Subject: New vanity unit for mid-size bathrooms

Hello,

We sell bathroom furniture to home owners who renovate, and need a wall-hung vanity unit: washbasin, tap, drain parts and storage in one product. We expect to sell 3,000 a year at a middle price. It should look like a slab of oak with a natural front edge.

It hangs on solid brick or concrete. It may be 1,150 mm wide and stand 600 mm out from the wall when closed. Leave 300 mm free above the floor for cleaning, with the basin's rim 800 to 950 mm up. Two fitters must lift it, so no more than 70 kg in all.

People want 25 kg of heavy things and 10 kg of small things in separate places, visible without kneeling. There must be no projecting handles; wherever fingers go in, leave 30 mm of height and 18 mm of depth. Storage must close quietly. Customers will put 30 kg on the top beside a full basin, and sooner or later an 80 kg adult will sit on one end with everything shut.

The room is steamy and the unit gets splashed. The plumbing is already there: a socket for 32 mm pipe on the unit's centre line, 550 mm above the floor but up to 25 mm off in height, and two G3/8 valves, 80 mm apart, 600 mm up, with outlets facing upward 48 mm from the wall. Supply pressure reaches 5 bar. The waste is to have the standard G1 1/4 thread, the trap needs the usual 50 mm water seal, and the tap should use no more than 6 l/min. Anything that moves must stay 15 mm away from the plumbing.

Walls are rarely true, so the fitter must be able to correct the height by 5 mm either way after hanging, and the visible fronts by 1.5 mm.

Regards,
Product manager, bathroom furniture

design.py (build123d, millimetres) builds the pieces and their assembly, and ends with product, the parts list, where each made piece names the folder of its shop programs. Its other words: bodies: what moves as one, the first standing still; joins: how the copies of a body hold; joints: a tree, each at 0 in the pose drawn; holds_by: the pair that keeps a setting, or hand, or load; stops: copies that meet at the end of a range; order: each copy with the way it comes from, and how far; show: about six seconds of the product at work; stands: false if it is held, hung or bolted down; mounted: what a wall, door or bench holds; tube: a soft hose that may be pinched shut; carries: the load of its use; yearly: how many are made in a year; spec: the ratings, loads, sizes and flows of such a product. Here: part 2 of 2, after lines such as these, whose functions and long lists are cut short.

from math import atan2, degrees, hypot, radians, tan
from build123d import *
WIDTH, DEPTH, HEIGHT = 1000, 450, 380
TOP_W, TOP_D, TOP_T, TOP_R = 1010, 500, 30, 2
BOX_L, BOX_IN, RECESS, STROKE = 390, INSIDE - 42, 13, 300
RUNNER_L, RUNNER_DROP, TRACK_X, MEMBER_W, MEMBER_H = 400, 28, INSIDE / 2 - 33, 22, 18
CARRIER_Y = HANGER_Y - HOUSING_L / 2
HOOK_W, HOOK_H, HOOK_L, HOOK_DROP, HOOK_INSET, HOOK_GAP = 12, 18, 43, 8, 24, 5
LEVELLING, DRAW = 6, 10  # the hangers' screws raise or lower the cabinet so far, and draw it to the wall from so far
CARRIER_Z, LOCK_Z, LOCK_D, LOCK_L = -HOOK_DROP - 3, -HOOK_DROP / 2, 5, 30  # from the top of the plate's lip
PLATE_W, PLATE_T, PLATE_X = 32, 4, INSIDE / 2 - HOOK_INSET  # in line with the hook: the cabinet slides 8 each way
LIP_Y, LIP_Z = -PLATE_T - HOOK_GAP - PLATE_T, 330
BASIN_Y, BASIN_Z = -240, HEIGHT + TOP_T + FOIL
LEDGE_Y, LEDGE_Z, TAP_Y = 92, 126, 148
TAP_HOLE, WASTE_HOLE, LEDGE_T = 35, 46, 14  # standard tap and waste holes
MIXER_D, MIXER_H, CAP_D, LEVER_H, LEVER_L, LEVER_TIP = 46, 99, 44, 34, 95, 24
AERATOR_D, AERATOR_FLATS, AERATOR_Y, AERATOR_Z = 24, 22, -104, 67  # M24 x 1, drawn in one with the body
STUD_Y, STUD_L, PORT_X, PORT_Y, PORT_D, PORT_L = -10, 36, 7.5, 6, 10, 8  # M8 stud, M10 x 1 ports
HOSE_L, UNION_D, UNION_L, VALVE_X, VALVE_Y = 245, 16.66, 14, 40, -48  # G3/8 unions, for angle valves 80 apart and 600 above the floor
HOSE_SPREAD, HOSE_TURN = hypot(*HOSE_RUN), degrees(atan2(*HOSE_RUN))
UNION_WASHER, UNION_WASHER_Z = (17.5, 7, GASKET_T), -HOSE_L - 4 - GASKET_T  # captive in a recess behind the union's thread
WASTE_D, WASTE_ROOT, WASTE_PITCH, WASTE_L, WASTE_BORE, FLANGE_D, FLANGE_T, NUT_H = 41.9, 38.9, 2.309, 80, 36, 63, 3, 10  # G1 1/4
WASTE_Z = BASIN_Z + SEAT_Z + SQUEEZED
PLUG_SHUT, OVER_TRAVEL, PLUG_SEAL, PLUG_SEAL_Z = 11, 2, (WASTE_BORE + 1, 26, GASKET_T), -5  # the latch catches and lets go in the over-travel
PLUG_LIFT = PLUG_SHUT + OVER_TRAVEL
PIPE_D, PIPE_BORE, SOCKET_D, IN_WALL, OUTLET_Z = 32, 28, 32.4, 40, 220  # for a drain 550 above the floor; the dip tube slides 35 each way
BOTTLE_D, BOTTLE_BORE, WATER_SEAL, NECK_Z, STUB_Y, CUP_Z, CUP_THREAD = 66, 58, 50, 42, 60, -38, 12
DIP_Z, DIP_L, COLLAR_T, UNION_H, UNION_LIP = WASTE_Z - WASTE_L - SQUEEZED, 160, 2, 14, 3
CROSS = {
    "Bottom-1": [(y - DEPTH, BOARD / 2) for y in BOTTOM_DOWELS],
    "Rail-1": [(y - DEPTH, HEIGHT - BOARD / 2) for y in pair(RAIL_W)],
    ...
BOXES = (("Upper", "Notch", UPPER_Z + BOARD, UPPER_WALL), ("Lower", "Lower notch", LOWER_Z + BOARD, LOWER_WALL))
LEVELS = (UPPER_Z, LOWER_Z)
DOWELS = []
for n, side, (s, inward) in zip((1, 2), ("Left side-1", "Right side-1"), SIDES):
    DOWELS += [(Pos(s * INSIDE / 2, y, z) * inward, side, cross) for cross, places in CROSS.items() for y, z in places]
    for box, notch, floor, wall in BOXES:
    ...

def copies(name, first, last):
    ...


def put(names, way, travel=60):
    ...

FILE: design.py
def dowelled(*boards):
    """Steps that stack these boards from left to right, each on its dowels."""
    steps, names = [{"put": [boards[0]]}], [name.lstrip("@") for name in boards]
    for k in range(1, len(boards)):
        pins = [f"Dowel-{n}" for n, (_, *ends) in enumerate(DOWELS, 1) if names[k] in ends and set(ends) & set(names[:k])]
        steps += [put(pins, FROM_RIGHT), put(boards[k], FROM_RIGHT)]
    return steps


def foiled(name, skin, way, *steps):
    return {"group": name, "steps": [{"put": [name]}, put(skin, way), *steps]}

def fitted_side(hand, n):
    fittings = ([f"{hand} hanger-1", f"Hook carrier-{n}", f"Hook-{n}"], copies("Angle", 2 * n - 1, 2 * n),
                copies("Hanger screw", 3 * n - 2, 3 * n) + copies("Angle screw", 2 * n - 1, 2 * n))
    return foiled(f"{hand} side-1", f"Side foil-{n}", FROM_LEFT if n == 1 else FROM_RIGHT, *[put(names, HANDS[hand]) for names in fittings])


def runners(hand, n):
    """They go in after the top, whose screws they would cover."""
    return [*[put([f"{hand} runner-{k}", f"{hand} runner member-{k}"], HANDS[hand]) for k in (1, 2)], put(copies("Runner screw", 8 * n - 7, 8 * n), HANDS[hand])]


def drawer(box, notch, n):
    return [foiled(f"{box} front-1", f"{box} front foil-1", AHEAD), {"group": f"{box} drawer", "steps": [
        *dowelled(f"{box} box side-1", f"{box} box front-1", f"{box} box back-1", f"{notch} side-1", f"{notch} front-1",
                  f"{notch} side-2", f"{box} box back-2", f"{box} box side-2"),
        put(f"{box} box bottom-1", BEHIND, BOX_L), put(copies("Bottom screw", 5 * n - 4, 5 * n), BELOW),
        put([f"Left clip-{n}", f"Right clip-{n}"], BELOW), put(copies("Clip screw", 4 * n - 3, 4 * n), BELOW),
        put(f"@{box} front-1", AHEAD), put(copies("Front screw", 4 * n - 3, 4 * n), BEHIND),
        put(copies("Bumper", 2 * n - 1, 2 * n), BEHIND)]}]


def placed(steps):
    """The copies that these steps put."""
    return [name for step in steps for name in (placed(step["steps"]) if "group" in step else step["put"]) if name[0] != "@"]


def drawn_up(name, height):
    """A part of the trap comes in under the grip rail, or over it for the washer, and is raised to its place."""
    return {"put": [name], "path": [[0, 0, -height], [0, -DEPTH, 0]]}


def thread(male, d, pitch, z0, z1, x=0, y=0):
    return {"male": male, "d": d, "pitch": pitch, "from": [x, y, z0], "to": [x, y, z1]}


def bought(name, material, finish, grams, *threads):
    return {"bought": name, "material": material, "finish": finish, "grams": grams, "threads": threads}


FROM_RIGHT, FROM_LEFT, BEHIND, AHEAD, ABOVE, BELOW = (1, 0, 0), (-1, 0, 0), (0, 1, 0), (0, -1, 0), (0, 0, 1), (0, 0, -1)
RUNNER = "concealed soft-close drawer runner 400 mm, 40 kg a pair"
MIXER = "single-lever basin mixer with ceramic cartridge, 5 l/min"
HANGER = "adjustable peg-fixed hanger for base cabinets, 130 kg each"
HOSE, WASTE, TRAP = "braided tap hose M10 x 1 to G3/8, with its washer", "push-open basin waste G1 1/4", "telescopic bottle trap G1 1/4"
PIVOT, HOOK = (0, BASIN_Y + TAP_Y, BASIN_Z + LEDGE_Z + MIXER_H), (PLATE_X, CARRIER_Y, LIP_Z)
PANELS = ["Left side", "Right side", "Bottom", "Rail", "Rear rail", "Grip rail", "Countertop", "Notch front", "Notch side", "Lower notch front", "Lower notch side",
          *[f"{box} {piece}" for box in ("Upper", "Lower") for piece in ("front", "box side", "box front", "box back")]]
FOILS = {"Side foil-1": "Left side-1", "Side foil-2": "Right side-1", **{f"{name} foil-1": f"{name}-1" for name in ("Countertop", "Upper front", "Lower front")}}
HANDS = {"Left": FROM_RIGHT, "Right": FROM_LEFT}
DRAWERS = {f"{box.lower()} drawer": drawer(box, notch, n) for n, (box, notch, *_) in enumerate(BOXES, 1)}
MOUNTED, MIXER_PARTS = copies("Wall plate", 1, 2) + copies("Wall screw", 1, 4), ["Mixer body-1", "Cartridge-1", "Cartridge pivot-1", "Mixer lever-1", "Lever cap-1"]
OUTLET_PARTS = ["Wall pipe-1", "Trap nut-2", "Trap ring-2"]
ORDER = [
    fitted_side("Left", 1), fitted_side("Right", 2), foiled("Countertop-1", "Countertop foil-1", ABOVE),
    {"group": "case", "steps": [
        *dowelled("@Left side-1", *CROSS, "@Right side-1"),
        put("@Countertop-1", ABOVE), put(copies("Angle screw", 5, 8), BELOW), *runners("Left", 1), *runners("Right", 2)]},
    *sum(DRAWERS.values(), []),
    *[{"group": f"hose {n}", "steps": [{"put": [f"Hose-{n}", f"Hose washer-{n}"]}, put(f"Hose O-ring-{n}", ABOVE)]} for n in (1, 2)],
    {"group": "mixer", "steps": [{"put": MIXER_PARTS}, put("Mixer seal-1", BELOW), put("@hose 1", BELOW), put("@hose 2", BELOW)]},
    {"group": "basin", "steps": [
        {"put": ["Basin-1"]}, put("Waste gasket-1", ABOVE, 120), put(["Waste-1", "Waste plug-1", "Plug seal-1"], ABOVE, 200),
        put("Waste cone-1", BELOW), put("Waste nut-1", BELOW), put("@mixer", ABOVE, 300),
        *[{"put": [name], "path": [[0, 0, LEDGE_T - STUD_L - 1], [0, -4, -100], [0, -30, 0]]} for name in ("Horseshoe pad-1", "Horseshoe plate-1")],
        put("Mixer nut-1", BELOW, 150)]},
    {"group": "outlet", "steps": [{"put": OUTLET_PARTS[:1]}, put("Wall cover-1", BEHIND), *[put(name, AHEAD) for name in OUTLET_PARTS[1:]]]},
    {"group": "bottle", "steps": [{"put": ["Trap cup-1"]}, put("Cup seal-1", ABOVE), put("Trap-1", ABOVE)]},
    {"put": copies("Wall plate", 1, 2)}, put(copies("Wall screw", 1, 4), AHEAD, 100),
    {"put": ["@case"], "path": [[0, 0, HOOK_DROP + 1], [0, -100, 0]]}, put(copies("Lock screw", 1, 2), AHEAD),
    {"put": ["@basin"], "path": [[0, -16, 14], [0, -12, 40], [0, -24, 2], [0, 0, 200]]},
    {"put": ["@outlet"], "path": [[0, -IN_WALL - 10, 0], [0, 0, -70], [0, -DEPTH, 0]]},
    drawn_up("Trap washer-1", 40), drawn_up("Dip tube-1", 165), drawn_up("Trap nut-3", 180), drawn_up("Trap nut-1", 80), drawn_up("Trap ring-1", 80),
    {**drawn_up("@bottle", 70), "aside": dict.fromkeys(OUTLET_PARTS, [0, 30, 0])},  # the pipe is pushed into the wall's socket, then drawn back
    put("@Upper drawer", AHEAD, DEPTH), put("@Lower drawer", AHEAD, DEPTH),
]
WALL, CARRIERS = MOUNTED + copies("Hook", 1, 2) + copies("Lock screw", 1, 2), copies("Hook carrier", 1, 2)
MOVING = {**{body: placed(steps) + [f"{hand} runner member-{n}" for hand in HANDS] for n, (body, steps) in enumerate(DRAWERS.items(), 1)},
          "pivot": ["Cartridge pivot-1"], "lever": ["Mixer lever-1", "Lever cap-1"], "plug": ["Waste plug-1", "Plug seal-1"]}

product = {
    "name": "Wall-hung vanity unit with two drawers and a vessel basin",
    "yearly": 3000,
    "pieces": {
        **{name: {"folder": name.lower().replace(" ", "_"), "material": "MDF", "finish": "oak"} for name in PANELS},
        **dict.fromkeys(("Upper box bottom", "Lower box bottom"), {"folder": "box_bottom", "material": "MDF", "finish": "oak"}),
        **{name[:-2]: {"folder": name[:-2].lower().replace(" ", "_"), "material": "PVC", "finish": "oak"} for name in FOILS},
        **{f"{hand} runner": bought(f"{RUNNER}, {hand.lower()}", "steel", "zinc steel", 450) for hand in HANDS},
        **{f"{hand} runner member": bought(f"{RUNNER}, {hand.lower()}", "steel", "zinc steel", 290) for hand in HANDS},
        **{f"{hand} clip": bought(f"runner release clip, {hand.lower()}", "acetal (POM)", "grey plastic", 12) for hand in HANDS},
        **{f"{hand} hanger": bought(HANGER, "zinc", "zinc steel", 400) for hand in HANDS},
        "Hook carrier": bought(HANGER, "zinc", "zinc steel", 85),
        "Hook": bought(HANGER, "steel", "zinc steel", 55, {**thread(False, LOCK_D, 0.8, 0, 0), "from": [-HOOK_L, 0, LOCK_Z], "to": [LIP_Y - 1, 0, LOCK_Z]}),
        "Lock screw": {"bought": "ISO4026 M5x30"},
        "Wall plate": bought("heavy-duty wall plate for a cabinet hanger", "structural steel S355", "zinc steel", 115),
        "Angle": bought("furniture angle 25 x 25 x 20", "steel", "zinc steel", 10),
        "Dowel": bought("beech dowel 8 x 30", "beech", "beech", 1),
        "Bumper": {"bought": "FOOT 10x2"},
        **dict.fromkeys(("Runner screw", "Angle screw", "Hanger screw"), bought("Euro screw 6.3 x 13", "steel", "zinc steel", 3, thread(True, 6.3, -2, 0, -13))),
        "Front screw": bought("flange-head wood screw 4 x 30", "steel", "zinc steel", 5, thread(True, 4, -1.8, 0, -30)),

        "Wall screw": bought("pan-head screw 8 x 80 for a 10 mm wall plug", "steel", "zinc steel", 30, thread(True, 8, -3.6, 0, -80)),
        "Bottom screw": {"bought": "WOOD 4x40"},
        "Clip screw": {"bought": "WOOD 4x20"},
        "Basin": bought("vitreous china vessel basin 420 with tap ledge", "ceramic", "white ceramic", 9000),
        "Mixer body": bought(MIXER, "brass", "chrome", 900, thread(True, 8, 1.25, 0, -STUD_L, 0, STUD_Y),
                             *[thread(False, PORT_D, 1, 0, PORT_L + 1, s * PORT_X, PORT_Y) for s in (-1, 1)]),
        "Cartridge": bought(MIXER, "brass", "chrome", 80),
        "Cartridge pivot": bought(MIXER, "acetal (POM)", "grey plastic", 8),
        "Mixer lever": bought(MIXER, "zinc", "chrome", 140),
        "Lever cap": bought(MIXER, "ABS", "grey plastic", 0.06),
        "Mixer seal": bought("mixer base seal", "rubber EPDM", "black rubber", 1),
        "Horseshoe pad": bought("tap fixing rubber washer", "rubber EPDM", "black rubber", 3),

        "Horseshoe plate": bought("tap fixing horseshoe washer", "stainless steel 304", "stainless steel", 16),
        "Mixer nut": {"bought": "ISO4032 M8", "material": "stainless steel 304", "finish": "stainless steel"},
        "Hose": {**bought(HOSE, "rubber EPDM", "stainless steel", 70, thread(True, PORT_D, 1, 0, PORT_L),
                          thread(False, UNION_D, 1.337, UNION_WASHER_Z, -HOSE_L - UNION_L, HOSE_SPREAD)), "tube": 12},
        "Hose O-ring": {"bought": "ORING 6x1.5", "material": "rubber EPDM"},
        "Hose washer": bought(HOSE, "rubber EPDM", "black rubber", 0.4),
        "Waste": bought(WASTE, "brass", "chrome", 240, thread(True, WASTE_D, WASTE_PITCH, -24, -WASTE_L)),
        "Waste plug": bought(WASTE, "brass", "chrome", 160),
        "Plug seal": bought(WASTE, "rubber EPDM", "black rubber", 1),
        "Waste gasket": bought("basin waste gasket", "rubber EPDM", "black rubber", 4),
        "Waste cone": bought("conical basin waste seal G1 1/4", "rubber EPDM", "black rubber", 11),
        "Waste nut": bought("back nut G1 1/4", "brass", "brass", 60, thread(False, WASTE_D, WASTE_PITCH, 0, NUT_H)),
        "Trap washer": bought("trap inlet washer", "rubber EPDM", "black rubber", 2),
        **{name: bought(TRAP, "PP", "white plastic", grams) for name, grams in (("Dip tube", 28), ("Wall pipe", 42), ("Wall cover", 18))},
        "Trap": bought(TRAP, "PP", "white plastic", 85, thread(True, BOTTLE_D, 2, CUP_Z, CUP_Z + CUP_THREAD + 2),
                       thread(True, WASTE_D, WASTE_PITCH, NECK_Z, NECK_Z - UNION_H - 2),
                       {**thread(True, WASTE_D, WASTE_PITCH, 0, 0), "from": [0, STUB_Y, 0], "to": [0, STUB_Y - UNION_H - 2, 0]}),
        "Trap cup": bought("screw-off cup of the bottle trap", "PP", "white plastic", 40, thread(False, BOTTLE_D, 2, 0, CUP_THREAD)),
        "Trap nut": bought(TRAP, "PP", "white plastic", 9, thread(False, WASTE_D, WASTE_PITCH, 0, UNION_H)),
        **dict.fromkeys(("Trap ring", "Cup seal"), bought(TRAP, "rubber EPDM", "black rubber", 2)),
    },
    "bodies": {"wall": WALL, "carriers": CARRIERS, "cabinet": [name for name in placed(ORDER) if name not in sum(MOVING.values(), WALL + CARRIERS)], **MOVING},
    "joins": [
        *[[f"Dowel-{n}", end, "glue"] for n, (_, *ends) in enumerate(DOWELS, 1) for end in ends],
        *[[f"Bumper-{n}", "Upper front-1" if n < 3 else "Lower front-1", "glue"] for n in (1, 2, 3, 4)],
        *[[f"{hand} clip-{n}", f"{hand} runner member-{n}", "snap"] for hand in HANDS for n in (1, 2)],
        *[[skin, core, "glue"] for skin, core in FOILS.items()],
        ["Basin-1", "Countertop foil-1", "glue"],  # a bead of silicone, drawn without thickness
    ],
    "joints": [  # the hangers' gear, the runners' soft close, the cartridge's friction and stops and the plug's latch are inside the bought units
        {"name": "wall distance", "type": "slide", "on": "wall", "moves": "carriers", "at": HOOK, "axis": AHEAD, "range": [0, DRAW],
         "holds_by": ["Hook-2", "Hook carrier-2"]},
        {"name": "level", "type": "slide", "on": "carriers", "moves": "cabinet", "at": HOOK, "axis": ABOVE, "range": [-LEVELLING, LEVELLING],
         "holds_by": ["Hook carrier-2", "Right hanger-1"]},
        *[{"name": body, "type": "slide", "on": "cabinet", "moves": body, "at": (TRACK_X, -DEPTH / 2, z - MEMBER_H / 2), "axis": AHEAD, "range": [0, STROKE]}
          for body, z in zip(DRAWERS, LEVELS)],
        {"name": "temperature", "type": "hinge", "on": "cabinet", "moves": "pivot", "at": PIVOT, "axis": ABOVE, "range": [-45, 45],
         "holds_by": ["Cartridge pivot-1", "Cartridge-1"]},
        {"name": "flow", "type": "hinge", "on": "pivot", "moves": "lever", "at": PIVOT, "axis": FROM_LEFT, "range": [0, 20],
         "holds_by": ["Mixer lever-1", "Cartridge pivot-1"]},
        {"name": "plug", "type": "slide", "on": "cabinet", "moves": "plug", "at": (0, BASIN_Y, WASTE_Z), "axis": BELOW, "range": [0, PLUG_LIFT],
         "holds_by": ["Waste plug-1", "Waste-1"]},
    ],
    "stops": [
        *[{"joint": body, "at": 0, "between": [f"Bumper-{2 * n}", "Side foil-2"]} for n, body in enumerate(DRAWERS, 1)],
        *[{"joint": body, "at": STROKE, "between": [f"Right runner member-{n}", f"Right runner-{n}"]} for n, body in enumerate(DRAWERS, 1)],
        {"joint": "wall distance", "at": DRAW, "between": ["Hook-2", "Hook carrier-2"]},
        *[{"joint": "level", "at": s * LEVELLING, "between": ["Hook carrier-2", "Right hanger-1"]} for s in (-1, 1)],
        {"joint": "plug", "at": PLUG_LIFT, "between": ["Waste plug-1", "Waste-1"]},
    ],
    "order": ORDER,
    "show": [
        {"move": {"lower drawer": STROKE}, "seconds": 1.2},
        {"move": {"upper drawer": 0.7 * STROKE}, "seconds": 1},
        {"move": {"plug": PLUG_LIFT}, "seconds": 0.4},
        {"move": {"plug": PLUG_SHUT, "flow": 20}, "seconds": 0.6},
        {"move": {"temperature": 40}, "seconds": 0.7},
        {"move": {"plug": PLUG_LIFT, "flow": 0, "temperature": 0}, "seconds": 0.7},
        {"move": {"plug": 0, "upper drawer": 0, "lower drawer": 0}, "seconds": 1.4},
    ],
    "carries": [{"on": ["Lower box bottom-1"], "newtons": 250}, {"on": ["Upper box bottom-1"], "newtons": 100}, {"on": ["Countertop-1"], "newtons": 300},
                {"on": ["Basin-1"], "newtons": 80}],
    "stands": False,  # it hangs 330 above the floor, and is drawn at z = 0
    # The hooks rest on the plates and the sides' rear edges lean on the wall; the wall and its plugs are left out
    "mounted": MOUNTED,
    "spec": {"size": [TOP_W, None, None], "grams": 60000, "mates": [["Waste-1", "G1 1/4"], ["Hose-1", "G3/8"]],
             # The drain's bore is that of its ring-shaped gaps, the pipe's is 28. The two supplies are shut inside the cartridge
             "flows": [{"of": "water", "bar": 0.02, "in": (0, BASIN_Y - WASTE_BORE / 2 + 1.5, WASTE_Z + FLANGE_T - 0.5), "out": (0, -5, OUTLET_Z),
                        "open": {"plug": 0}, "shut": {"plug": PLUG_SHUT}, "bore": 8},
                       *[{"of": "water", "bar": 6, "in": (s * VALVE_X, VALVE_Y, BASIN_Z + LEDGE_Z - HOSE_L - 2),
                          "out": (0, BASIN_Y + TAP_Y + AERATOR_Y, BASIN_Z + LEDGE_Z + AERATOR_Z + 4), "open": {"flow": 20}, "bore": 4} for s in (-1, 1)]]},
}
